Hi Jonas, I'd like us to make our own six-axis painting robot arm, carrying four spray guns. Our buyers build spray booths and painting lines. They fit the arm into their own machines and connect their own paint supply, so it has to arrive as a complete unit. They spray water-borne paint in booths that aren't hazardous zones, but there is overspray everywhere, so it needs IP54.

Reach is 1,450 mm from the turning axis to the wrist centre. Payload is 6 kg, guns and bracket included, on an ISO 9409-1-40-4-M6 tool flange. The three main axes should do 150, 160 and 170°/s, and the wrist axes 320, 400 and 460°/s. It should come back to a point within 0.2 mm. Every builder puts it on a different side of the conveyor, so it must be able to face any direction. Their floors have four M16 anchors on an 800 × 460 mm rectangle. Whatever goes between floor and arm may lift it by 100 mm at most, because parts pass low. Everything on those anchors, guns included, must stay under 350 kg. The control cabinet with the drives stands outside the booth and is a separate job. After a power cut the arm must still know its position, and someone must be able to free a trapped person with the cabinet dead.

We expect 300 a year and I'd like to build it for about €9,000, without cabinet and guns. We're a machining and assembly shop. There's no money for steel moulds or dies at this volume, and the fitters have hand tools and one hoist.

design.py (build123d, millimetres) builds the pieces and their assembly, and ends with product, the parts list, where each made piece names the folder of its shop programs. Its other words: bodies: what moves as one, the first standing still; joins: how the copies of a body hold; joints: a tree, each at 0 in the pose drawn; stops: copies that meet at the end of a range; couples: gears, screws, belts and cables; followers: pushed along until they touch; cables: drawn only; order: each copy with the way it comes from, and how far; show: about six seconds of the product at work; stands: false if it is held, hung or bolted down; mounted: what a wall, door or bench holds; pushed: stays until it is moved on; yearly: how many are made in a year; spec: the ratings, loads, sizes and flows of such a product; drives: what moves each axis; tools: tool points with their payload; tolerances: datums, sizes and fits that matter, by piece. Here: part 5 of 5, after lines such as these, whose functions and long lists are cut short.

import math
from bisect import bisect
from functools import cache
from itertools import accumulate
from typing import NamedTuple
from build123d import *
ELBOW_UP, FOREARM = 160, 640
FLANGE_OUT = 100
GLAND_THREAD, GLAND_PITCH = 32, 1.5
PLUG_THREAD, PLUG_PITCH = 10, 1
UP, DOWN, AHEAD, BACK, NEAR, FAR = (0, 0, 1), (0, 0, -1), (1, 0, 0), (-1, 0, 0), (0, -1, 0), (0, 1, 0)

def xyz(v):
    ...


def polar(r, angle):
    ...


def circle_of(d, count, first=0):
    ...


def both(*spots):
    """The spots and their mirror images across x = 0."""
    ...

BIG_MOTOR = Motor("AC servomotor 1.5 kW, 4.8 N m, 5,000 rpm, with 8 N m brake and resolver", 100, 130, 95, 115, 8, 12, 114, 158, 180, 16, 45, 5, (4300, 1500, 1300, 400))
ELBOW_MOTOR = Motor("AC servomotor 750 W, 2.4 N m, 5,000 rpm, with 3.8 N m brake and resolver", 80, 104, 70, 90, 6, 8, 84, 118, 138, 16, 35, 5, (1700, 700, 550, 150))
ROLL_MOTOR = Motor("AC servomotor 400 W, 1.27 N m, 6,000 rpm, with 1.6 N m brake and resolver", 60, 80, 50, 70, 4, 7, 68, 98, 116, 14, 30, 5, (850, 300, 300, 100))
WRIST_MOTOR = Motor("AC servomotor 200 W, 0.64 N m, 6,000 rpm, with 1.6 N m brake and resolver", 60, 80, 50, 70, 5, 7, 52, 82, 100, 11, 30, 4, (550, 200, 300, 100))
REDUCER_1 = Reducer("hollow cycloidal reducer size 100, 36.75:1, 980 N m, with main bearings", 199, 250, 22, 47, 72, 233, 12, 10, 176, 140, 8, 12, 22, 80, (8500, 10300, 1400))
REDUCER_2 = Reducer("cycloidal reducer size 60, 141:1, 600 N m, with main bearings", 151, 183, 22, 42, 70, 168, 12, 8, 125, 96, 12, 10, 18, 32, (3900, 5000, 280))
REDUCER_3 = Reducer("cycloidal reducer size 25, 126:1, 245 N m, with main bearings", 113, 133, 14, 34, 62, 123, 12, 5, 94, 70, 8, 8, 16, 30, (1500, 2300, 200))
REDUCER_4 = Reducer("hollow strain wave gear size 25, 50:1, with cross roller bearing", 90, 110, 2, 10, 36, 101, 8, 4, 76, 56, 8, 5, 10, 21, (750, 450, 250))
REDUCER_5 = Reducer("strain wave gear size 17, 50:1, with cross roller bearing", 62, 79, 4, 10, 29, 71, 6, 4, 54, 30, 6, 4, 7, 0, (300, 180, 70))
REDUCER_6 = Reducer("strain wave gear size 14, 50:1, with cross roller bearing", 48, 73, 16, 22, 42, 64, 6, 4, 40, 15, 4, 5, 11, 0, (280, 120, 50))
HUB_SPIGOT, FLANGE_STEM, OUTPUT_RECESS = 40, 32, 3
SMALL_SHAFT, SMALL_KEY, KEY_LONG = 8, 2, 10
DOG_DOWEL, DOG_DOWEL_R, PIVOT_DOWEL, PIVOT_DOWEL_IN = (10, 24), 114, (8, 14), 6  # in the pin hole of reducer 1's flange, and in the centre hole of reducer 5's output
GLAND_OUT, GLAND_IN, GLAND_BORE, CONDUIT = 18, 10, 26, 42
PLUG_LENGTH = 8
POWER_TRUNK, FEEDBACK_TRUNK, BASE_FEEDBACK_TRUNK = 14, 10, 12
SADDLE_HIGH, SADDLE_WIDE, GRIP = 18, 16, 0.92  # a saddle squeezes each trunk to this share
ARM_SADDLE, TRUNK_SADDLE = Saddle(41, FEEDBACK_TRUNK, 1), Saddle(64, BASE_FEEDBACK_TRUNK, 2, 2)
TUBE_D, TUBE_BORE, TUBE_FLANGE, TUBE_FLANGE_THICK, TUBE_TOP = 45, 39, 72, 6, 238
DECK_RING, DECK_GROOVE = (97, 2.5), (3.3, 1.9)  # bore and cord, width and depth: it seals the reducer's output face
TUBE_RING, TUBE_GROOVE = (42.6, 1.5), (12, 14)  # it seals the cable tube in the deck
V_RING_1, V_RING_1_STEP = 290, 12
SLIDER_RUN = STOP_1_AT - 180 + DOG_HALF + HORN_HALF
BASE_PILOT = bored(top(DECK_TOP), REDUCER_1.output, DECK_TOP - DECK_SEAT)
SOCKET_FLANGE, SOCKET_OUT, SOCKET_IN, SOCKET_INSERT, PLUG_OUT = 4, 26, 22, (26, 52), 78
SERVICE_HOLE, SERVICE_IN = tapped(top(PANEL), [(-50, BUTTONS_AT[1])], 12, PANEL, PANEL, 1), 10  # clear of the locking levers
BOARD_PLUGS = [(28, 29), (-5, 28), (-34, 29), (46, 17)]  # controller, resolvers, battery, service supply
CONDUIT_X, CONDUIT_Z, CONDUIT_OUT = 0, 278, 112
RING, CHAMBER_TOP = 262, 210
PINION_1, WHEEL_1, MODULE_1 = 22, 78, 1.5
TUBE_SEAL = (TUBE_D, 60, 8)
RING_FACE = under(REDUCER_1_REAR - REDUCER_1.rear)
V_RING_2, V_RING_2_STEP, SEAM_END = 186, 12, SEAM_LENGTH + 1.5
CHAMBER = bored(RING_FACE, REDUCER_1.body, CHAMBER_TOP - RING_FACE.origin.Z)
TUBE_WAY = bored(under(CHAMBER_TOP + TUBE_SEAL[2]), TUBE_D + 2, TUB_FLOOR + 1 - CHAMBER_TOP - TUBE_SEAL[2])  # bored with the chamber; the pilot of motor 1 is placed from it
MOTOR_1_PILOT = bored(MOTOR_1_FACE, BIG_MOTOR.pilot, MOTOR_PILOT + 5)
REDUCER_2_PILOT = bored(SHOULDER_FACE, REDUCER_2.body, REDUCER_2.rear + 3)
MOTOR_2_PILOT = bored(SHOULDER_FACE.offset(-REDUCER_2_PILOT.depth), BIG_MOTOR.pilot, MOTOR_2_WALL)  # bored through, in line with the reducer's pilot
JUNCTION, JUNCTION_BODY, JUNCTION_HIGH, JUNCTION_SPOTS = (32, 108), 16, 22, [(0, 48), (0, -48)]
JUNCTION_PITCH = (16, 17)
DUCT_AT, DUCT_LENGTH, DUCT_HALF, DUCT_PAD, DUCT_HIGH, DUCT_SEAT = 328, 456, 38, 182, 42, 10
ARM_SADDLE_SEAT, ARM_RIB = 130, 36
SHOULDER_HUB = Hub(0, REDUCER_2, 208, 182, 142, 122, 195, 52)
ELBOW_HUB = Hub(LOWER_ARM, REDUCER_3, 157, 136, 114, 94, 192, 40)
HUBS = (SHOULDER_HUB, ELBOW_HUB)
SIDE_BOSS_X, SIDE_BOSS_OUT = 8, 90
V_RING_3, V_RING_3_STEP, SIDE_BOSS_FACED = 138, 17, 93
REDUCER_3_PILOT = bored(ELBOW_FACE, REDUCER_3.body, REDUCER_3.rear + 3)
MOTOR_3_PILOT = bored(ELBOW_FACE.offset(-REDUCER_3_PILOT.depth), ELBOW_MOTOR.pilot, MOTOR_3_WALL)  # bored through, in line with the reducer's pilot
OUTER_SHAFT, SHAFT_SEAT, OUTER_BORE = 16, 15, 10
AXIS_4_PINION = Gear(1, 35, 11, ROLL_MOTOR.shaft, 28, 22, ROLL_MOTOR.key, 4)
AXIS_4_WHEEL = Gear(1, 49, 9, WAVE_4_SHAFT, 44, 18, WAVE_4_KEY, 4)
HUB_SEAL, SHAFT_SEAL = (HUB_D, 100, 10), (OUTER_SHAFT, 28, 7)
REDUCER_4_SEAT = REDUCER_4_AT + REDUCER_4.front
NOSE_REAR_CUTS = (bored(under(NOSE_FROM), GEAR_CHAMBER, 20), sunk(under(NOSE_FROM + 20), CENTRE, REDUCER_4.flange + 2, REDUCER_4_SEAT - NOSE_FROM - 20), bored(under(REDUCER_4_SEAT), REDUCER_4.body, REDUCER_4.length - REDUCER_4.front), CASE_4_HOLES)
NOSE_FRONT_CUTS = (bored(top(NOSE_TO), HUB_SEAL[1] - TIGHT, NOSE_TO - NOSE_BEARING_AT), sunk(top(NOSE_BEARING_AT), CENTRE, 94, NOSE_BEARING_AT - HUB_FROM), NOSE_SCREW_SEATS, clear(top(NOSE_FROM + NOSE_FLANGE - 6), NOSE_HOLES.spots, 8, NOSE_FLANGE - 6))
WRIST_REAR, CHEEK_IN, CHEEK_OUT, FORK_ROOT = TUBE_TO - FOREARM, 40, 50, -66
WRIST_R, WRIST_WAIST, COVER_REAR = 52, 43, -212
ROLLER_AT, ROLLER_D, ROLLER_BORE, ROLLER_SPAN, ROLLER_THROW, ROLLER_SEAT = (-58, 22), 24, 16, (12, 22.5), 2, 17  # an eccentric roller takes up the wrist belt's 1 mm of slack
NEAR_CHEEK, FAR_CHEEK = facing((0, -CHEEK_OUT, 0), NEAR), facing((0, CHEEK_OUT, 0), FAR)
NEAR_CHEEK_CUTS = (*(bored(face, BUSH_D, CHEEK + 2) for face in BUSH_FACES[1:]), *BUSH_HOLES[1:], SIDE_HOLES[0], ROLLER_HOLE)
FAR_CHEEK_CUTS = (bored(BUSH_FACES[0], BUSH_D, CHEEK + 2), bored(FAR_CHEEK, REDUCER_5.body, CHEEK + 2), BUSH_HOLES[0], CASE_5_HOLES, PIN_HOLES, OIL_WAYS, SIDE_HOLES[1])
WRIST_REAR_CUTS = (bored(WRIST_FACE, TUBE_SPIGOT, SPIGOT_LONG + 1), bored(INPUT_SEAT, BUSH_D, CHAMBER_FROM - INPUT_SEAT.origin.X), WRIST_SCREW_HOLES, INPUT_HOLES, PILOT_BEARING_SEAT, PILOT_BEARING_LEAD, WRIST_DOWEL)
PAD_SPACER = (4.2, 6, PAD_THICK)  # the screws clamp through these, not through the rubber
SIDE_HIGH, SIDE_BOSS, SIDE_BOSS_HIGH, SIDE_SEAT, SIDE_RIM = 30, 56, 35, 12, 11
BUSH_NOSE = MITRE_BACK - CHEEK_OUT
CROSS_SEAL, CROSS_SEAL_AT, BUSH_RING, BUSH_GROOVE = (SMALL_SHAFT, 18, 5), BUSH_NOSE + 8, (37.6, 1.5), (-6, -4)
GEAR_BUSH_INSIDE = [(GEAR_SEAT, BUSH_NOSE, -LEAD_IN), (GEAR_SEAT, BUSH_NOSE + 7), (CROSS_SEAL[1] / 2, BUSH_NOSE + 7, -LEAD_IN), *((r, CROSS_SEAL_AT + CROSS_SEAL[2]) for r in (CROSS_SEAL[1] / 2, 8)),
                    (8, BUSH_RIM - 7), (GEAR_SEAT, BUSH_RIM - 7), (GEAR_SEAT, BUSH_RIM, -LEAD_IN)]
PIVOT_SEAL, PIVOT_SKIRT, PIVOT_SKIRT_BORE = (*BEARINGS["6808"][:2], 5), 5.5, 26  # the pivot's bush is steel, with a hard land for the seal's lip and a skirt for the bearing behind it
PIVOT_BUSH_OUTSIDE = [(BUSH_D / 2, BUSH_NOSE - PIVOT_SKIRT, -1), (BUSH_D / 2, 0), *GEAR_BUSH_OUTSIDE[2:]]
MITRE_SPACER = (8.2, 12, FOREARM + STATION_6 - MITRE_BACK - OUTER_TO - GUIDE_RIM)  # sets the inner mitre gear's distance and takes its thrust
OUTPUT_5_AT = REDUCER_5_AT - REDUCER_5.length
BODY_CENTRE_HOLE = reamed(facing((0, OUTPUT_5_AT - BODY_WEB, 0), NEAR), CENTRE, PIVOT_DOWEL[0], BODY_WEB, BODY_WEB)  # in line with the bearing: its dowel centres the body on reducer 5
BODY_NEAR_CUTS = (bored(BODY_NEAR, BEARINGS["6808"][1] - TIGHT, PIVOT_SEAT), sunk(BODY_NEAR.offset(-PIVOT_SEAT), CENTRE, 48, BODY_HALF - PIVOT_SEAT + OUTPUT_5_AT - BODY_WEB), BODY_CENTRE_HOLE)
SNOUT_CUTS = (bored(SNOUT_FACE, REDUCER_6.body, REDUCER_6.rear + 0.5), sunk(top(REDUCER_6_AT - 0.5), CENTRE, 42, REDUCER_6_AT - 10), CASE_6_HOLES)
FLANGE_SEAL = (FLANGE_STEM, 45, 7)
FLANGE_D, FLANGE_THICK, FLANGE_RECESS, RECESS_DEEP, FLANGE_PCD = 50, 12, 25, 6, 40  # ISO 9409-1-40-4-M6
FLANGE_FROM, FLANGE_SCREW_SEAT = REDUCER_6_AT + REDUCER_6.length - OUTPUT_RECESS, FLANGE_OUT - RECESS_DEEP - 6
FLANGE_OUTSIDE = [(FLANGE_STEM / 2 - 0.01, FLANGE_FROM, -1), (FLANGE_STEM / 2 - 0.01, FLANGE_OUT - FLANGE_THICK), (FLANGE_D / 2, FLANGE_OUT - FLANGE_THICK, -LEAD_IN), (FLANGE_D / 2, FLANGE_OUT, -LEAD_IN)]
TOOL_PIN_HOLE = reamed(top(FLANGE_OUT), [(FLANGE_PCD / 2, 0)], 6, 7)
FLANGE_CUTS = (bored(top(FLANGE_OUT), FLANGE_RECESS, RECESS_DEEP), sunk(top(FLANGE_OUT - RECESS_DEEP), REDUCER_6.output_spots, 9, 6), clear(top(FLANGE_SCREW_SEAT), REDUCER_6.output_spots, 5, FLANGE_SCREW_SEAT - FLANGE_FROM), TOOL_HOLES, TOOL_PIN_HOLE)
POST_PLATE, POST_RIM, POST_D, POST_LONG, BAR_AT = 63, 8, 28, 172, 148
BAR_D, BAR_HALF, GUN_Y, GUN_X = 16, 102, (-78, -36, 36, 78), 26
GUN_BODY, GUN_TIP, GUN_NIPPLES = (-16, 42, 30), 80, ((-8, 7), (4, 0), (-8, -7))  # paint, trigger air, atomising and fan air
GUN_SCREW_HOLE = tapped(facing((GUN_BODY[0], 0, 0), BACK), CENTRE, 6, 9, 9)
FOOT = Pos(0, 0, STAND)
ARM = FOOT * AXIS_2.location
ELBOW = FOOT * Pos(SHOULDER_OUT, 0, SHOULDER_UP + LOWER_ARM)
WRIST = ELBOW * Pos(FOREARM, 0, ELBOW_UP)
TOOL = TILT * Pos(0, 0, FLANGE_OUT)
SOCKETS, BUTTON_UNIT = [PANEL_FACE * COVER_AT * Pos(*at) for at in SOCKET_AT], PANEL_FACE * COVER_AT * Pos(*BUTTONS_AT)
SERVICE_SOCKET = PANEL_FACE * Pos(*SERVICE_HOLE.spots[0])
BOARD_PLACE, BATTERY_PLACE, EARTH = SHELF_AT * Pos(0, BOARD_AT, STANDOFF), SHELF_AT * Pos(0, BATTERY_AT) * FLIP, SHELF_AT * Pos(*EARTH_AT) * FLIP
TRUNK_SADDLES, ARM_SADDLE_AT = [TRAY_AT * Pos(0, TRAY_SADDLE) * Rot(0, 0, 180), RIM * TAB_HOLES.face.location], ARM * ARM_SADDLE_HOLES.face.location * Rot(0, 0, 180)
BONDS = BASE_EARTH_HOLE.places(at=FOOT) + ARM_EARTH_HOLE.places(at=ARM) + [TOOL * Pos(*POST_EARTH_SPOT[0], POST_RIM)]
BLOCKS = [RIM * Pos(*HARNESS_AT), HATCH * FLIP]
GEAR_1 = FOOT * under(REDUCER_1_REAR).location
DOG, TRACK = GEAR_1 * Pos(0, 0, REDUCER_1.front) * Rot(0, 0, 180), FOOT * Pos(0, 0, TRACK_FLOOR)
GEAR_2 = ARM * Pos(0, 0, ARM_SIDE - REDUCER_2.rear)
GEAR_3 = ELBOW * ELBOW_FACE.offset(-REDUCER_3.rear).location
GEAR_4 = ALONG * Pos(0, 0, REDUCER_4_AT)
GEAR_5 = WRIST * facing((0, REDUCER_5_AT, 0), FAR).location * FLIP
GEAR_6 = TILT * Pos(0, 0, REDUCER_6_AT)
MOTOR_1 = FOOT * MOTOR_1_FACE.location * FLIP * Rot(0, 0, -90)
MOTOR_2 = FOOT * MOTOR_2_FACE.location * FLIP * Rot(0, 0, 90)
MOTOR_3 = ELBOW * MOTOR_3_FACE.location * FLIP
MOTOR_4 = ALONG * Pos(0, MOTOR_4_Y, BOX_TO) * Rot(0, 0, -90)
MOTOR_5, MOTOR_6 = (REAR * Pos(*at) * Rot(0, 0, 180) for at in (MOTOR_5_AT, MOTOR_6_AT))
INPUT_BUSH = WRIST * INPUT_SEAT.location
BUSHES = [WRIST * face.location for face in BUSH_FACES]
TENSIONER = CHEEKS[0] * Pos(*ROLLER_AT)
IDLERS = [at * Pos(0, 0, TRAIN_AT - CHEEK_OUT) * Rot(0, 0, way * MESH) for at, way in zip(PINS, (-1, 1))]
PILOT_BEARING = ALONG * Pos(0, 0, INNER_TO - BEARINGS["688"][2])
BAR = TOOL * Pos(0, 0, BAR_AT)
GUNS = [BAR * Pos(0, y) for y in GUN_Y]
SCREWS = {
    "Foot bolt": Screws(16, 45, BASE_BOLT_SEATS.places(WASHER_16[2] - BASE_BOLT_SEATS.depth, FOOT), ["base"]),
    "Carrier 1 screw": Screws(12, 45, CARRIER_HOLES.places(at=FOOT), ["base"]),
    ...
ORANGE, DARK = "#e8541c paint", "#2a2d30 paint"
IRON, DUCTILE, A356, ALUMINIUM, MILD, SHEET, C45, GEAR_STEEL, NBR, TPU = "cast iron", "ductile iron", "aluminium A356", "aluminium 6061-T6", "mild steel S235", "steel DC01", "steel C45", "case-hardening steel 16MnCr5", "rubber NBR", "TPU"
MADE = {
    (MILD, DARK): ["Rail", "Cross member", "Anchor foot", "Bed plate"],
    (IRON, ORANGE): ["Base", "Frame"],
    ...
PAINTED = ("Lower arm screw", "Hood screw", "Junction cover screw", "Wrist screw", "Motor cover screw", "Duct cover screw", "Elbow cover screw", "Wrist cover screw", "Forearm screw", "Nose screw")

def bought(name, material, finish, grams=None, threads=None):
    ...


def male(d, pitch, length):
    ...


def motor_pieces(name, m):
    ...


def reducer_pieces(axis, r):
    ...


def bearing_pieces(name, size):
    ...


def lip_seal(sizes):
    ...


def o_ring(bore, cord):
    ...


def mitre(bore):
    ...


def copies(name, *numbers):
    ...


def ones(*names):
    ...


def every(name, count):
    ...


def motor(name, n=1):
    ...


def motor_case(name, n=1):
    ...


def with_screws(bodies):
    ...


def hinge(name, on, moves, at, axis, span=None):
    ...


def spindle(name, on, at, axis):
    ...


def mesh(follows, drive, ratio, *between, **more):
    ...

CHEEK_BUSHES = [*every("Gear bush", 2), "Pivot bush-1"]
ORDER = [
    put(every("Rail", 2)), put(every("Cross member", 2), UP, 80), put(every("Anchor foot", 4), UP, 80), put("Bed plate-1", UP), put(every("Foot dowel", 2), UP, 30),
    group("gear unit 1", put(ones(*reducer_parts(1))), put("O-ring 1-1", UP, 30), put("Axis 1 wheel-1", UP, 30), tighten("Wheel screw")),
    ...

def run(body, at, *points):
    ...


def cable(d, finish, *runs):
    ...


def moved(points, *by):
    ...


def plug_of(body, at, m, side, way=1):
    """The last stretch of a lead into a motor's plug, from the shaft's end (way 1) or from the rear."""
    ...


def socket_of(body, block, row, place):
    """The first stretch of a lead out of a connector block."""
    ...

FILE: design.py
def up_axis_1(n):
    """From the saddle on the connector plate by a slack loop in the cellar, the cable tube and the frame's saddle to the block: over 0.6 m twists between the saddles.
    The loop is also the service loop: it pays out when the connector plate is drawn."""
    y, d = TRUNK_SADDLE.lanes[n], POWER_TRUNK if n else BASE_FEEDBACK_TRUNK
    loop = moved([polar(56 - y, a) for a in (-90, -45, 0, 45, 90)], 38, 0, 18)
    tube = [(*polar(8.5, 150 + 120 * n + turn), z) for turn, z in ((0, 88), (45, 165), (90, TUBE_TOP))]
    return (run("base", TRUNK_SADDLES[0], *((y, along, GRIP * d / 2) for along in (14, -14))) + run("base", FOOT, (-90, y - 6, 44), (-26 + 0.6 * y, 0.8 * y - 28, 30), *loop, (6 + 0.8 * y, 30 - 0.4 * y, 38), *tube)
            + run("frame", TRUNK_SADDLES[1], *((y, side * SADDLE_WIDE / 2, GRIP * d / 2) for side in (-1, 1))) + socket_of("frame", BLOCKS[0], -1, n - 1)[:1])


SHOULDER_LOOP = run("frame", FOOT, (0, -130, 278), (0, -150, 278), (26, -215, 252)) + run("frame", FOOT, (95, -265, 220), (175, -298, 232)) + run("lower arm", FOOT, (230, -316, 305), (222, -314, 405), (176, -276, 478), (150, -232, 523), (150, -218, 537))
ELBOW_LOOP = run("lower arm", FOOT, (150, -218, 979), (150, -232, 993), (150, -268, 1050), (152, -274, 1125)) + run("elbow", FOOT, (155, -232, 1202), (158, -160, 1230), (158, -126, 1230), (158, -108, 1230))


def trunk(n):
    """From the frame's block through both conduits and the lower arm, and over the drive shafts to the back of the elbow's block."""
    x, d = ARM_SADDLE.lanes[n], POWER_TRUNK if n else FEEDBACK_TRUNK
    beside = lambda loop: [(body, p - Vector(x, 0, 0)) for body, p in loop]
    inside = [(-x, 128, 197), (-x, 160, 167), (-x, 215, 144), (-x, DUCT_AT - SADDLE_WIDE / 2, ARM_SADDLE_SEAT + GRIP * d / 2)]
    across = [(SIDE_BOSS_X - x, -84, ELBOW_UP), (20 - x, -54, 160), (39 - x, -28, 172), (44 - x, 0, 186), (39 - x, 28, 173), (22 - x, 54, 166 - x), (4, 76, 168 - 2 * x)]
    return (socket_of("frame", BLOCKS[0], 1 - 2 * n, -2) + run("frame", FOOT, (21 - x, -45, 296), (3 - x, -68, 280), (-x, -92, CONDUIT_Z)) + beside(SHOULDER_LOOP)
            + run("lower arm", ARM, *inside, *((u, 2 * DUCT_AT - v, w) for u, v, w in inside[::-1])) + beside(ELBOW_LOOP) + run("elbow", ELBOW, *across))


def elbow_lead(row, place, *points):
    """It turns back under the junction cover and enters the elbow beside the block."""
    u, v = row * JUNCTION_PITCH[0] / 2, place * JUNCTION_PITCH[1]
    return run("elbow", BLOCKS[1], (u, v, -JUNCTION_HIGH), (u + math.copysign(12, points[0][0]), v, -JUNCTION_HIGH - 14)) + run("elbow", ELBOW, *points)


ROUND_SHELF = run("base", BUTTON_UNIT, (-8, 0, -24)) + run("base", FOOT, (-236, 2, 157), (-216, 42, 158), (-186, 56, 150), (-163, 56, 130), (-186, 54, 106))  # from the brake release unit, past the board and under its shelf


def bundle(stops, angle, r):
    """One hose of a bundle: it keeps r from the bundle's line and winds slowly round it."""
    out, side = [], Vector(NEAR)
    for k, ((_, a), (body, p), (_, b)) in enumerate(zip(stops[:1] + stops, stops, stops[1:] + stops[-1:])):
        way = (b - a).normalized()
        side = (side - way * side.dot(way)).normalized()
        u, v = polar(r, angle + 14 * k)
        out.append((body, p + side * u + way.cross(side) * v))
    return out


# The arch over the elbow and its bight on the far side are the slack for axis 4: 0.9 m of hose lies between the tie on the conduit and the first round the forearm,
# and at -200 degrees the shortest way round elbow and forearm takes 0.72 to 0.8 m
HOSES = (run("base", FOOT, (-620, 0, -62), (-480, -25, 5), (-402, -62, 158), (-384, -92, 288)) + run("frame", FOOT, (-345, -118, 362), (-285, -142, 390), (-205, -165, 345), (-113, -190, 279), (-16, -232, 222), (88, -278, 180), (196, -310, 196))
         + run("lower arm", FOOT, (270, -318, 300), (258, -300, 432), (204, -252, 574), (198, -240, 721), (190, -256, 838), (128, -266, 975), (108, -272, 1118))
         + run("elbow", FOOT, (112, -218, 1224), (116, -138, 1296), (142, -56, 1334), (176, 30, 1339), (222, 110, 1324), (292, 146, 1306), (362, 112, 1304))
         + run("forearm", FOOT, (402, 42, 1308), (447, -20, 1303), (510, -52, 1281), (560, -58, 1289), (696, -89, 1288), (800, -107, 1263), (927, -100, 1236)))
TO_GUNS = run("flange", FOOT, (858, -12, 1140), (824, 0, 1092))
TIE, BUNDLE = 4, 36


def hose_line(air):
    """The hoses hang in a loop ahead of the wrist, which is the slack for axes 5 and 6."""
    loop = [(1060, -116, 1205), (1075, -60, 1180), (980, -30, 1172)] if air else [(985, -98, 1205), (975, -55, 1172), (915, -35, 1160)]
    return HOSES + run("forearm", FOOT, loop[0]) + run("flange", FOOT, *loop[1:]) + TO_GUNS


def hose(n, line):
    """Paint and trigger air run in pale tube, atomising air in black."""
    air = line == 2
    return cable(8 if air else 6, "black rubber" if air else "#c4c6c0 plastic", bundle(hose_line(air), 90 * n + 45 * line, 7.5 if air else 15),
                 run("flange", BAR, (-26 - 8 * air, 0.7 * GUN_Y[n] + GUN_NIPPLES[line][1], -72)), run("flange", GUNS[n], *((*GUN_NIPPLES[line], z) for z in (-42, -28))))


def tie(stop, way, *held):
    """A cable tie, drawn tight round the bundle and round what carries it there: (middle, diameter) each."""
    (body, p), plane = stop, Plane(stop[1], z_dir=way)
    rounds = [(plane.to_local_coords(q), (d + TIE) / 2) for q, d in ((p, BUNDLE), *held)]
    loop = [max((Vector(q.X, q.Y) + Vector(out) * r for q, r in rounds), key=Vector(out).dot) for out in circle_of(2, 16)]
    return cable(TIE, "white plastic", run(body, plane.location, *loop, loop[0] + Vector(0, 0, TIE)))


def hose_tie(k, on_conduit):
    conduit = min((q for _, q in SHOULDER_LOOP + ELBOW_LOOP), key=lambda q: (q - HOSES[k][1]).length)
    return tie(HOSES[k], HOSES[k + 1][1] - HOSES[k - 1][1], *[(conduit, CONDUIT)] * on_conduit)


WRIST_CORNERS = [(WRIST.position + Vector(0, y, z), 24) for y, z in both(*((CHEEK_OUT + SIDE_HIGH - 11, side * (WRIST_WAIST - 11)) for side in (1, -1)))]
TIES = [*(hose_tie(k, False) for k in (7, 14, 26)), *(hose_tie(k, True) for k in (9, 11, 12, 16, 17)),
        tie(HOSES[27], AHEAD, (WRIST.position, 102)), tie(HOSES[29], AHEAD, *WRIST_CORNERS), tie(HOSES[31], HOSES[31][1] - HOSES[30][1]), tie(TO_GUNS[1], DOWN, (TOOL.position, POST_D))]

# Supply: all rails come from the controller's cabinet, which also holds the six drivers, the contactors and the two-channel stop circuit, and fuses each rail.
# - 320 V drive link: drivers 1 to 6 give 24, 24, 13, 8, 5 and 5 A at peak and a third of that for good, by the power lead, socket 1, a power trunk, a connector block and each motor's power lead.
#   One power trunk feeds motors 1 and 2 (7 x 1.5 and 4 x 0.5 mm2), the other motors 3 to 6 (4 x 1, 9 x 0.75 and 5 x 0.5 mm2). All trunks are screened robot cable for 360 degrees of twist a metre.
# - 24 V, 3 A for the six brakes: the controller's brake output, by socket 1, a diode for each brake in the brake release unit, and the power trunks; a stop opens the contactors and drops the brakes.
# - 24 V, 2 A that no stop switches off: by two cores of its own in the power lead to the brake release unit, where each button puts it on one brake.
#   With the controller dead or unplugged, any 24 V source on the service socket does the same. The unit passes either source on to the measurement board,
#   so no brake can be released unless the board is powered and counts at its full rate.
# - 24 V, 0.3 A for the measurement board: by the feedback lead and socket 2. The board feeds and reads the six resolvers by the feedback trunks
#   (13 twisted pairs of 0.14 mm2 to the frame, 9 to the elbow), and sends their angles back on RS-485.
# - 7.2 V battery: keeps the board's revolution counters while the controller is off, and carries the board at its full rate through a power cut until all shafts stand.
# - Earth: from socket 1 to the stud on the board plate and on to the bonding screw in the base; by a core of the power trunk to the bonding screw in the lower arm,
#   and by a core of each power lead to its motor, whose bare flange earths the frame or the elbow. A lead in the hose bundle earths the guns at the booth.
# Each gun has three hoses from the booth's supply: paint at 3 bar, trigger air at 5 bar from a valve that the controller switches, and atomising air at 3 bar, which the gun also leads to its horns.
# The arm is not purged and has no explosion protection: it sprays water-borne paint, in a booth that is no hazardous zone.
POWER, FEEDBACK, GREEN_YELLOW = "#e07a10 plastic", "green plastic", "#b8c820 plastic"
BIG_LEADS, SMALL_LEADS = ((7, POWER, 1), (5, FEEDBACK, -1)), ((5, POWER, 1), (4, FEEDBACK, -1))
CABLES = [
    cable(28, "black rubber", run("base", SOCKETS[0], (0, 0, PLUG_OUT), (0, -4, 115)), run("base", FOOT, (-470, 75, 20), (-480, 160, -52), (-400, 290, -71), (-300, 420, -71))),
    cable(20, "black rubber", run("base", SOCKETS[1], (0, 0, PLUG_OUT), (0, -4, 120)), run("base", FOOT, (-490, 20, 20), (-530, 140, -58), (-450, 300, -75), (-340, 440, -75))),
    *(cable(POWER_TRUNK, POWER, run("base", SOCKETS[0], (u, -20, -SOCKET_IN), (u + 2, -21, -36)), run("base", FOOT, (-204, 17 - u, 54)), up_axis_1(n)) for n, u in ((1, 8), (2, -8))),
    cable(7, FEEDBACK, run("base", SOCKETS[1], (0, 12, -SOCKET_IN)), run("base", FOOT, (-215, -32, 92), (-174, -30, 100), (-157, -28, 128), (-165, -28, 152)), run("base", BOARD_PLACE, (*BOARD_PLUGS[0], 9))),
    cable(BASE_FEEDBACK_TRUNK, FEEDBACK, run("base", BOARD_PLACE, (*BOARD_PLUGS[1], 11)), run("base", FOOT, (-167, 8, 149), (-162, 2, 122), (-192, -10, 96), (-210, -18, 70), (-196, -16, 53)), up_axis_1(0)),
    *(cable(1.6, finish, run("base", BATTERY_PLACE, (-20 + x, -16, 9)), run("base", FOOT, *moved([(-170, 28, 123), (-163, 36, 135), (-170, 40, 146)], 0, -x)), run("base", BOARD_PLACE * Pos(x), (*BOARD_PLUGS[2], 9))) for x, finish in ((-1.25, "red plastic"), (1.25, "black plastic"))),
    cable(7, "grey plastic", ROUND_SHELF, run("base", SOCKETS[0], (0, 12, -50), (4, 10, -SOCKET_IN))),
    cable(5, "grey plastic", run("base", BUTTON_UNIT, (-26, 0, -24), (-32, 0, -34)), run("base", SERVICE_SOCKET, (16, 0, -39), (2, 0, -26), (0, 0, -SERVICE_IN))),
    cable(3, "grey plastic", run("base", BUTTON_UNIT, (28, 0, -24)), run("base", FOOT, (-232, -46, 157), (-208, -46, 160)), run("base", BOARD_PLACE, (*BOARD_PLUGS[3], 9))),
    cable(4, GREEN_YELLOW, run("base", SOCKETS[0], (-8, 26, -SOCKET_IN), (-9, 29, -31)), run("base", EARTH, (-1, -15, 7), (0, -5, 0.5))),
    cable(4, GREEN_YELLOW, run("base", EARTH, (-5, 0, 0.5), (-11, 4, 14)), run("base", FOOT, (-249, 58, 84), (-232, 58, 44), (-192, 57, 39), (-172, 52, 58), (-168, 36, 88)), run("base", BONDS[0], (-14, 0, 6), (-4.5, 0, 0.8))),
    cable(3, GREEN_YELLOW, run("lower arm", ARM, (-ARM_SADDLE.lanes[1], 400, 146), (4, 380, 151), (15, 360, 142)), run("lower arm", BONDS[1], (0, 4.5, 0.8))),
    cable(3, GREEN_YELLOW, hose_line(False)[:-1], run("flange", BONDS[2], (-18, -3, 2), (-4.5, 0, 0.8))),
    *(cable(d, finish, socket_of("frame", BLOCKS[0], -side, 2), run("frame", FOOT, (20 - 6 * side, 44 - 3 * side, 303 + 2 * side), (-6, 41 - 2 * side, 302 + 5 * side), (-15, 14 + 12 * side, 322)), plug_of("frame", MOTOR_1, BIG_MOTOR, side)) for d, finish, side in BIG_LEADS),
    *(cable(d, finish, socket_of("frame", BLOCKS[0], 1, side > 0), run("frame", FOOT, (50, 14 + 8 * side, 304), (82, 20 + 6 * side, 300), (110 + 6 * side, 24, 330), (100, 30, 375 + 4 * side), (93, 55, 424 + 10 * side)), plug_of("frame", MOTOR_2, BIG_MOTOR, side)) for d, finish, side in BIG_LEADS),
    cable(FEEDBACK_TRUNK, FEEDBACK, trunk(0)), cable(POWER_TRUNK, POWER, trunk(1)),
    cable(CONDUIT, "black rubber", SHOULDER_LOOP), cable(CONDUIT, "black rubber", ELBOW_LOOP),
    *(cable(d, finish, elbow_lead(-1, -2 + (side < 0), (-32, 98, 136 - 5 * side), (-34, 66, 134 - 3 * side), (-42 - 3 * side, 40, 112), (-40 - 3 * side, 22, 88), (-22, 4 + 3 * side, 66), (side * 10, 8, 50)),
            plug_of("elbow", MOTOR_3, ELBOW_MOTOR, side)) for d, finish, side in SMALL_LEADS),
    *(cable(d, finish, elbow_lead(1, -2 + (side < 0), (30, 98, 140 - 8 * side), (30, 64, 137 - 6 * side), (18, 42, 122 - 9 * side)), plug_of("elbow", MOTOR_4, ROLL_MOTOR, side)) for d, finish, side in SMALL_LEADS),
    *(cable(d, finish, elbow_lead(-side, 2, (-37 + 3 * side, 102, 192), (-38 + 3 * side, 78, 172), (-38 + 3 * side, 58, 162)), plug_of("elbow", MOTOR_5, WRIST_MOTOR, side)) for d, finish, side in SMALL_LEADS),
    *(cable(d, finish, elbow_lead(-1, side > 0, (-34, 98, 164 + 6 * side), (-38, 64, 149 + 3 * side), (-56 + 3 * side, 30, 143), (-62 + 3 * side, 0, 142), (-50 + 3 * side, 8 * side - 27, 156)),
            plug_of("elbow", MOTOR_6, WRIST_MOTOR, side)) for d, finish, side in SMALL_LEADS),
    *(hose(n, line) for n in range(len(GUNS)) for line in range(len(GUN_NIPPLES))),
    *TIES,
]


# ---------------------------------------------------------------- fits and positions
def middle(h):
    return xyz(h.places(-h.depth / 2)[0].position)


def fit(h, size="H7", **more):
    return {"at": middle(h), "d": h.d, "size": size, **more}


def on_wall(h):
    return xyz((h.places(-h.depth / 2)[0] * Pos(0, h.d / 2)).position)


def round_fit(corner, z, size, **more):
    return {"at": [0, 0, z], "d": 2 * corner[0], "size": size, **more}


IN_LINE, CHEEKS_IN_LINE = 0.02, 0.03  # the zone's diameter, for bores that are finished in one set-up; the boring bar reaches far across the fork

TOLERANCES = {name: {"general": "ISO 2768-mK", "features": features} | ({"datums": datums} if datums else {}) for name, (datums, features) in {
    "Base": ((), [fit(BASE_PILOT)]),
    "Frame": ([xyz(RING_FACE.from_local_coords((RING / 2 - 3, 0))), on_wall(CHAMBER)], [fit(CHAMBER), fit(TUBE_WAY, position=0.05), fit(MOTOR_1_PILOT, position=0.1), fit(REDUCER_2_PILOT), fit(MOTOR_2_PILOT)]),
    "Lower arm": ((), [fit(hub.pilot) for hub in HUBS]),
    "Elbow housing": ((), [fit(REDUCER_3_PILOT), fit(MOTOR_3_PILOT)]),
    "Nose": ([[REDUCER_4.flange / 2, 0, REDUCER_4_SEAT], on_wall(NOSE_REAR_CUTS[2])], [fit(NOSE_REAR_CUTS[2]), fit(NOSE_FRONT_CUTS[0], "JS7", position=IN_LINE)]),
    "Wrist housing": ([xyz(FAR_CHEEK.from_local_coords((WRIST_R - 8, 0))), on_wall(FAR_CHEEK_CUTS[1])],
                      [fit(FAR_CHEEK_CUTS[1]), fit(NEAR_CHEEK_CUTS[1], position=CHEEKS_IN_LINE), *(fit(h) for h in (FAR_CHEEK_CUTS[0], NEAR_CHEEK_CUTS[0], WRIST_REAR_CUTS[1]))]),
    "Tilting body": ([[REDUCER_5.output / 2 - 3, OUTPUT_5_AT, 0], on_wall(BODY_CENTRE_HOLE)], [fit(BODY_CENTRE_HOLE), fit(BODY_NEAR_CUTS[0], "JS7", position=IN_LINE), fit(SNOUT_CUTS[0])]),
    "Pivot bush": ((), [round_fit(PIVOT_BUSH_OUTSIDE[0], CROSS_SEAL_AT, "h6", ra=0.4), round_fit(GEAR_BUSH_INSIDE[0], BUSH_NOSE + 3, "JS7")]),
    "Tool flange": ((), [round_fit(FLANGE_OUTSIDE[0], FLANGE_FROM + OUTPUT_RECESS, "js6"), round_fit(FLANGE_OUTSIDE[2], FLANGE_OUT - 2, "h8"), fit(FLANGE_CUTS[0]), fit(TOOL_PIN_HOLE)]),
}.items()}

product = {
    "name": "Six-axis painting robot arm",
    "yearly": 300,
    "pieces": {
        **{name: {"folder": name.lower().replace(" ", "_"), "material": material, "finish": finish} for (material, finish), names in MADE.items() for name in names},
        **motor_pieces("Main", BIG_MOTOR), **motor_pieces("Elbow", ELBOW_MOTOR), **motor_pieces("Roll", ROLL_MOTOR), **motor_pieces("Wrist", WRIST_MOTOR),
        **{name: spec for axis, r in enumerate((REDUCER_1, REDUCER_2, REDUCER_3, REDUCER_4, REDUCER_5, REDUCER_6), 1) for name, spec in reducer_pieces(axis, r).items()},
        **bearing_pieces("Forearm", "6816"), **bearing_pieces("Rear", "6802"), **bearing_pieces("Input", "6902"), **bearing_pieces("Pilot", "688"), **bearing_pieces("Gear", "608"), **bearing_pieces("Pivot", "6808"),
        **{name: {"bought": f"{s.standard} M{s.m}x{s.length}", "finish": ORANGE if name in PAINTED else "blackened steel"} for name, s in SCREWS.items()},
        "Hollow mitre gear": mitre(SHAFT_SEAT), "Mitre gear": mitre(SMALL_SHAFT),
        "Axis 5 belt": bought("timing belt HTD 210-5M-9", "rubber CR", "black rubber"), "Axis 6 belt": bought("timing belt HTD 210-5M-9", "rubber CR", "black rubber"),
        "Wrist belt": bought("timing belt HTD 320-5M-9", "rubber CR", "black rubber"),
        **{f"Tensioner {part}": bought(f"belt tension roller {ROLLER_D} mm, with sealed ball bearing and eccentric hub", "steel", "steel") for part in ("hub", "roller")},
        "Parallel key": bought(f"parallel key DIN 6885 A {SMALL_KEY} x {SMALL_KEY} x {KEY_LONG}", C45, "steel"), "Mitre spacer": bought("spacer sleeve {:g} x {:g} x {:g}".format(*MITRE_SPACER), "steel", "steel"),
        "Cross shaft seal": lip_seal(CROSS_SEAL), "Pivot seal": lip_seal(PIVOT_SEAL), "Bush O-ring": o_ring(*BUSH_RING),
        "Tube seal": lip_seal(TUBE_SEAL), "Forearm seal": lip_seal(HUB_SEAL), "Input seal": lip_seal(SHAFT_SEAL), "Flange seal": lip_seal(FLANGE_SEAL),
        "O-ring 1": o_ring(*REDUCER_1.o_ring), "O-ring 2": o_ring(*REDUCER_2.o_ring), "O-ring 3": o_ring(*REDUCER_3.o_ring), "Deck O-ring": o_ring(*DECK_RING), "Tube O-ring": o_ring(*TUBE_RING),
        **{f"V-ring {n}": bought(f"V-ring NBR for {d} mm", NBR, "black rubber") for n, d in enumerate((V_RING_1, V_RING_2, V_RING_3), 1)},
        "Shoulder cap": bought(f"sealing cap NBR {SHOULDER_HUB.cap} x 7", NBR, ORANGE), "Elbow cap": bought(f"sealing cap NBR {ELBOW_HUB.cap} x 7", NBR, ORANGE),
        "Pad spacer": bought("spacer sleeve {} x {} x {}".format(*PAD_SPACER), "steel", "zinc steel"),
        "Oil plug": bought("screw plug DIN 908 M10 x 1 with seal", "steel", "zinc steel", threads=male(PLUG_THREAD, PLUG_PITCH, PLUG_LENGTH)),
        "Conduit gland": bought("conduit gland M32 x 1.5 with strain relief", "PA6", "black plastic", threads=male(GLAND_THREAD, GLAND_PITCH, GLAND_IN)),
        **{name: bought("keyed heavy-duty connector size 10 B with two locking levers, 500 V, 6 contacts of 40 A and 20 of 16 A", "aluminium A380", "grey paint", grams) for name, grams in (("Socket", 160), ("Plug", 200))},
        "Brake release unit": bought("brake release unit, six guarded push buttons, 24 V 2 A", "PA6", "black plastic", 70),
        "Service socket": bought("panel connector M12, keyed, 24 V 4 A, with seal and cap", "brass C360", "chrome", 15, male(SERVICE_HOLE.d, SERVICE_HOLE.pitch, SERVICE_IN)),
        "Battery": bought("lithium battery pack 7.2 V with protection and plug, for the revolution counters", "PA6", "blue plastic", 60),
        "Connector block": bought("connector block with keyed motor and resolver sockets, 500 V 32 A", "PA6", "grey plastic", 120),
        "Spray gun": bought("automatic air spray gun, 1.0 mm nozzle, for a 16 mm bar", ALUMINIUM, "chrome", 460, GUN_SCREW_HOLE.threads()),
        "Foot dowel": {"bought": "ISO2338 12x24"}, "Gear plate dowel": {"bought": "ISO2338 6x16"}, "Motor plate dowel": {"bought": "ISO2338 4x12"}, "Forearm dowel": {"bought": "ISO2338 4x12"}, "Tool dowel": {"bought": "ISO2338 6x12"},
        "Dog dowel": {"bought": "ISO2338 {}x{}".format(*DOG_DOWEL)}, "Pivot dowel": {"bought": "ISO2338 {}x{}".format(*PIVOT_DOWEL)}, "Damper washer": {"bought": "ISO7089 M5"},
        "Foot washer": {"bought": "ISO7089 M16"}, "Bonding washer": {"bought": "ISO7089 M4"}, "Pad washer": {"bought": "ISO7089 M4"}, "Earth washer": {"bought": "ISO7089 M5"}, "Earth nut": {"bought": "ISO4032 M5"},
        "Earth stud": {"bought": "STUD M5x16"}, "Panel stud": {"bought": "STUD M4x12"}, "Panel nut": {"bought": "ISO4032 M4"}, "Clinch nut": {"bought": "CLINCH M4"}, "Standoff": {"bought": "STANDOFF M3x8"}, "Idler clip": {"bought": "DIN6799 6"},
    },
    "bodies": with_screws({
        "base": ["Base-1"],
        "stop slider": ["Stop slider-1"],
        "frame": [*ones("Frame", "Reducer 1 case", "O-ring 1", "Tube seal", "Harness plate", "Connector block", "Hood gasket", "Hood", "Motor 2 gasket", "Motor 2 cover", "Conduit gland", "Reducer 2 case", "O-ring 2", "V-ring 2"),
                  *ones("Stop dog", "Dog dowel"), *every("Shoulder damper", 2), *every("Damper washer", 2), "Trunk saddle-2", *motor_case("Main", 1), *motor_case("Main", 2), *every("Oil plug", 4)],
        "centre gear": ones("Reducer 1 centre gear", "Axis 1 wheel"),
        "rotor 1": ones("Main motor rotor", "Axis 1 pinion"),
        "rotor 2": ["Main motor rotor-2", "Reducer 2 input gear-1"],
        "lower arm": [*ones("Lower arm", "Reducer 2 carrier", "Reducer 3 carrier", "Shared washer", "Shoulder cap", "Elbow cap", "Duct gasket", "Duct cover", "Cable saddle"), *every("Damper", 2), *copies("Damper washer", 3, 4), "Bonding washer-2", *copies("Conduit gland", 2, 3)],
        "elbow": [*ones("Elbow housing", "Reducer 3 case", "O-ring 3", "V-ring 3", "Motor 3 gasket", "Motor 3 cover", "Junction gasket", "Junction cover", "Gear plate", "Reducer 4 circular spline", "Nose", "Forearm bearing outer ring", "Forearm seal", "Motor plate", "Rear bearing outer ring", "Axis 5 belt", "Axis 6 belt", "Elbow gasket", "Elbow cover"),
                  *motor_case("Elbow"), *motor_case("Roll"), *motor_case("Wrist", 1), *motor_case("Wrist", 2), *every("Gear plate dowel", 2), *every("Motor plate dowel", 2), *copies("Oil plug", 5, 6, 7, 8), "Input seal-2", "Connector block-2", "Conduit gland-4"],
        "rotor 3": ones("Elbow motor rotor", "Reducer 3 input gear"),
        "rotor 4": ones("Roll motor rotor", "Axis 4 pinion"),
        "wave generator 4": ones("Reducer 4 wave generator", "Axis 4 wheel"),
        "rotor 5": ones("Wrist motor rotor", "Motor pulley"),
        "rotor 6": ["Wrist motor rotor-2", "Motor pulley-2"],
        "forearm": [*ones("Forearm tube", "Forearm hub", "Reducer 4 flexspline", "Forearm bearing inner ring", "Wrist housing", "Input bush", "Input seal", "Pilot bearing outer ring", "Reducer 5 circular spline", "Wrist damper", "Wrist belt", "Pivot bush", "Pivot bearing inner ring"),
                    "Input seal-3", "Tensioner hub-1", *every("Forearm dowel", 2), *every("Cross shaft seal", 3), *every("Bush O-ring", 3),
                    *every("Input bearing outer ring", 2), *every("Gear bush", 2), *every("Gear bearing outer ring", 6), *copies("Gear bearing inner ring", 7, 8), *every("Idler pin", 2), *every("Idler clip", 2), *every("Pad spacer", 2), *every("Pad washer", 2), *every("Wrist gasket", 2), *every("Wrist cover", 2), *copies("Oil plug", 9, 10)],
        "outer shaft": [*ones("Outer shaft", "Outer pulley", "Hollow mitre gear"), *every("Rear bearing inner ring", 2), *every("Input bearing inner ring", 2), *copies("Parallel key", 7, 8)],
        "inner shaft": [*ones("Inner shaft", "Inner pulley", "Mitre gear", "Mitre spacer", "Middle guide", "End guide", "Pilot bearing inner ring"), "Rear bearing outer ring-2", *copies("Parallel key", 9, 10)],
        "tensioner": ["Tensioner roller-1"],
        **{name: [f"Cross shaft-{n}", f"Mitre gear-{n + 1}", wheel, *copies("Gear bearing inner ring", 2 * n - 1, 2 * n), *copies("Parallel key", 2 * n - 1, 2 * n)] for n, name, wheel in ((1, "cross shaft 5", "Spur gear-1"), (2, "cross shaft 6", "Wrist pulley-1"), (3, "pivot shaft", "Pivot pulley-1"))},
        **{f"idler {n}": [f"Idler gear-{n}", f"Gear bearing outer ring-{6 + n}"] for n in (1, 2)},
        "wave generator 5": ["Reducer 5 wave generator-1", "Spur gear-2"],
        "wrist": [*ones("Tilting body", "Reducer 5 flexspline", "Pivot bearing outer ring", "Pivot seal", "Pivot dowel", "Reducer 6 circular spline", "Wrist nose", "Flange seal"), "Oil plug-11"],
        "wave generator 6": ["Reducer 6 wave generator-1", "Mitre gear-5"],
        "flange": [*ones("Tool flange", "Reducer 6 flexspline", "Tool dowel", "Gun post", "Gun bar"), "Bonding washer-3", *every("Spray gun", 4)],
    }),
    # Every screw and nut goes in with medium thread lock, which also seals the holes that pass into a gear chamber
    # The motors' flanges, the reducers' output faces and the metal joints of elbow, forearm and wrist get flange sealant
    "joins": [
        *([c, f"Rail-{r}", "weld"] for r in (1, 2) for c in (*every("Cross member", 2), *copies("Anchor foot", 2 * r - 1, 2 * r), "Bed plate-1")),
        *([c, seat, "press"] for seat, held in {
            "Bed plate-1": every("Foot dowel", 2), "Base cover-1": every("Panel stud", 4), "Saddle tray-1": copies("Clinch nut", 3, 4), "Board plate-1": [*every("Clinch nut", 2), *every("Standoff", 4), "Earth stud-1"],
            "Base-1": ones("V-ring 1"), "Frame-1": ones("Tube seal", "V-ring 2"), "Lower arm-1": ones("Shoulder cap", "Elbow cap"),
            "Elbow housing-1": [*every("Gear plate dowel", 2), *every("Motor plate dowel", 2), "V-ring 3-1"],
            "Nose-1": ones("Forearm bearing outer ring", "Forearm seal"), "Forearm hub-1": [*ones("Forearm bearing inner ring", "Forearm dowel"), "Input seal-3"],
            "Motor plate-1": ones("Rear bearing outer ring"), "Inner pulley-1": ["Rear bearing outer ring-2"],
            "Outer shaft-1": [*every("Rear bearing inner ring", 2), *every("Input bearing inner ring", 2)], "Inner shaft-1": ones("Pilot bearing inner ring"), "Gear plate-1": ["Input seal-2"],
            "Input bush-1": [*every("Input bearing outer ring", 2), "Input seal-1"], "Wrist housing-1": ["Pilot bearing outer ring-1", "Forearm dowel-2"],
            **{bush: [*copies("Gear bearing outer ring", 2 * n - 1, 2 * n), f"Cross shaft seal-{n}", *ones("Pivot bearing inner ring") * (n == 3)] for n, bush in enumerate(CHEEK_BUSHES, 1)},
            **{f"Cross shaft-{n}": copies("Gear bearing inner ring", 2 * n - 1, 2 * n) for n in (1, 2, 3)},
            **{f"Idler pin-{n}": copies("Gear bearing inner ring", 6 + n) for n in (1, 2)},
            "Tilting body-1": ones("Pivot bearing outer ring", "Pivot seal", "Pivot dowel"), "Stop dog-1": ones("Dog dowel"), "Wrist nose-1": ones("Flange seal"), "Tool flange-1": ones("Tool dowel"),
        }.items() for c in held),
        *([c, seat, "glue"] for seat, held in {  # anaerobic retaining compound
            "Inner shaft-1": ones("End guide", "Middle guide"), "Wrist housing-1": every("Idler pin", 2),
            **{f"Idler gear-{n}": copies("Gear bearing outer ring", 6 + n) for n in (1, 2)},
        }.items() for c in held),
        *([c, "Base-1", "glue"] for c in every("Stop buffer", 2)),  # a dab at the round end
        *([f"Idler clip-{n}", f"Idler pin-{n}", "snap"] for n in (1, 2)),
    ],
    # The ranges are those of the arm with its own conduits: the elbow's would reach the lower arm at -155 on axis 3, so ear and damper end that axis first.
    # With the paint hoses on, the controller keeps axes 1 and 6 within their slack.
    "joints": [
        hinge("axis 1", "base", "frame", GEAR_1, UP, [-180, 180]),
        hinge("axis 2", "frame", "lower arm", GEAR_2, FAR, [-90, 120]),
        hinge("axis 3", "lower arm", "elbow", GEAR_3, FAR, [-150, 65]),
        hinge("axis 4", "elbow", "forearm", GEAR_4, AHEAD, [-200, 200]),
        hinge("axis 5", "forearm", "wrist", WRIST, FAR, [-205, 25]),  # 115 degrees each way from straight
        hinge("axis 6", "wrist", "flange", GEAR_6, DOWN, [-400, 400]),
        hinge("stop slider", "base", "stop slider", TRACK, UP, [-SLIDER_RUN, SLIDER_RUN]),
        spindle("tensioner", "forearm", TENSIONER, FAR),
        spindle("centre gear", "frame", GEAR_1, UP), spindle("rotor 1", "frame", MOTOR_1, UP), spindle("rotor 2", "frame", MOTOR_2, FAR), spindle("rotor 3", "elbow", MOTOR_3, FAR),
        spindle("wave generator 4", "elbow", GEAR_4, AHEAD), spindle("rotor 4", "elbow", MOTOR_4, AHEAD), spindle("rotor 5", "elbow", MOTOR_5, AHEAD), spindle("rotor 6", "elbow", MOTOR_6, AHEAD),
        spindle("outer shaft", "forearm", INPUT_BUSH, AHEAD), spindle("inner shaft", "forearm", PILOT_BEARING, AHEAD),
        *(spindle(name, "forearm", at, FAR) for name, at in zip(("cross shaft 5", "cross shaft 6", "idler 1", "idler 2", "wave generator 5"), (*BUSHES[:2], *IDLERS, GEAR_5))),
        spindle("pivot shaft", "wrist", BUSHES[2], FAR),  # its bearings sit in the forearm, but its mitre gear turns against the wrist
        spindle("wave generator 6", "wrist", GEAR_6, DOWN),
    ],
    "stops": [{"joint": "stop slider", "at": way * SLIDER_RUN, "between": ["Stop slider-1", f"Stop buffer-{n}"]} for n, way in ((1, 1), (2, -1))],
    "followers": [{"joint": "stop slider", "between": ["Stop slider-1", "Stop dog-1"], "pushed": True}],
    "couples": [
        mesh("centre gear", "axis 1", -36.75, "Reducer 1 centre gear-1", "Reducer 1 carrier-1", unit=True),
        mesh("rotor 1", "centre gear", -WHEEL_1 / PINION_1, "Axis 1 pinion-1", "Axis 1 wheel-1"),
        mesh("rotor 2", "axis 2", 141, "Reducer 2 input gear-1", "Reducer 2 carrier-1", unit=True),
        mesh("rotor 3", "axis 3", -126, "Reducer 3 input gear-1", "Reducer 3 carrier-1", unit=True),
        *(mesh(f"wave generator {n}", f"axis {n}", -50, f"Reducer {n} wave generator-1", f"Reducer {n} flexspline-1", unit=True) for n in (4, 5, 6)),
        mesh("rotor 4", "wave generator 4", -AXIS_4_WHEEL.teeth / AXIS_4_PINION.teeth, "Axis 4 pinion-1", "Axis 4 wheel-1"),
        mesh("idler 2", "wave generator 5", -1, "Idler gear-2", "Spur gear-2"),
        mesh("idler 1", "idler 2", -1, "Idler gear-1", "Idler gear-2"),
        mesh("cross shaft 5", "idler 1", -1, "Spur gear-1", "Idler gear-1"),
        mesh("outer shaft", "cross shaft 5", 1, "Hollow mitre gear-1", "Mitre gear-2"),
        {"follows": "rotor 5", "drive": "outer shaft", "between": ["Motor pulley-1", "Outer pulley-1"], "belt": "Axis 5 belt-1"},
        mesh("pivot shaft", "wave generator 6", 1, "Mitre gear-4", "Mitre gear-5"),
        {"follows": "cross shaft 6", "drive": "pivot shaft", "between": ones("Wrist pulley", "Pivot pulley"), "belt": "Wrist belt-1"},
        {"follows": "tensioner", "drive": "pivot shaft", "between": ["Tensioner roller-1", "Pivot pulley-1"], "belt": "Wrist belt-1", "crossed": True},
        mesh("inner shaft", "cross shaft 6", -1, "Mitre gear-1", "Mitre gear-3"),
        {"follows": "rotor 6", "drive": "inner shaft", "between": ["Motor pulley-2", "Inner pulley-1"], "belt": "Axis 6 belt-1"},
    ],
    "drives": [
        {"joint": "axis 1", "by": motor("Main", 1)[:2], "rated": 500, "peak": 1450, "speed": 150, "brake": True},
        {"joint": "axis 2", "by": motor("Main", 2)[:2], "rated": 550, "peak": 1500, "speed": 160, "brake": True},
        {"joint": "axis 3", "by": motor("Elbow")[:2], "rated": 230, "peak": 600, "speed": 170, "brake": True},
        {"joint": "axis 4", "by": motor("Roll")[:2], "rated": 39, "peak": 98, "speed": 320, "brake": True},
        {"joint": "axis 5", "by": motor("Wrist", 1)[:2], "rated": 16, "peak": 34, "speed": 400, "brake": True, "with": "axis 4"},
        {"joint": "axis 6", "by": motor("Wrist", 2)[:2], "rated": 5.4, "peak": 18, "speed": 460, "brake": True, "with": "axis 5"},  # and with axis 4
    ],
    "tools": [{"on": "Tool flange-1", "at": xyz(TOOL.position), "payload_kg": 6}],
    "tolerances": TOLERANCES,
    "cables": CABLES,
    "order": ORDER,
    "show": [
        {"move": {"axis 1": -35, "axis 2": 25, "axis 3": 5, "axis 5": -30, "axis 6": -35}, "seconds": 1.1},
        {"move": {"axis 1": 35, "axis 6": 35}, "seconds": 1.3, "steady": True},
        {"move": {"axis 2": 42, "axis 3": -25, "axis 4": 45, "axis 5": -17}, "seconds": 0.8},
        {"move": {"axis 1": -35, "axis 4": -45, "axis 6": -35}, "seconds": 1.3, "steady": True},
        {"move": {"axis 1": 0, "axis 2": 5, "axis 3": 25, "axis 4": 0, "axis 5": -125, "axis 6": 90}, "seconds": 1},
        {"move": {"axis 2": 0, "axis 3": 0, "axis 5": 0, "axis 6": 0}, "seconds": 0.9},
    ],
    "stands": False, "mounted": every("Anchor foot", 4),
    "spec": {"grams": 303000, "ip": 54, "volts": 230, "watts": 600, "mates": [["Tool flange-1", f"PCD {FLANGE_PCD}"]]},
}
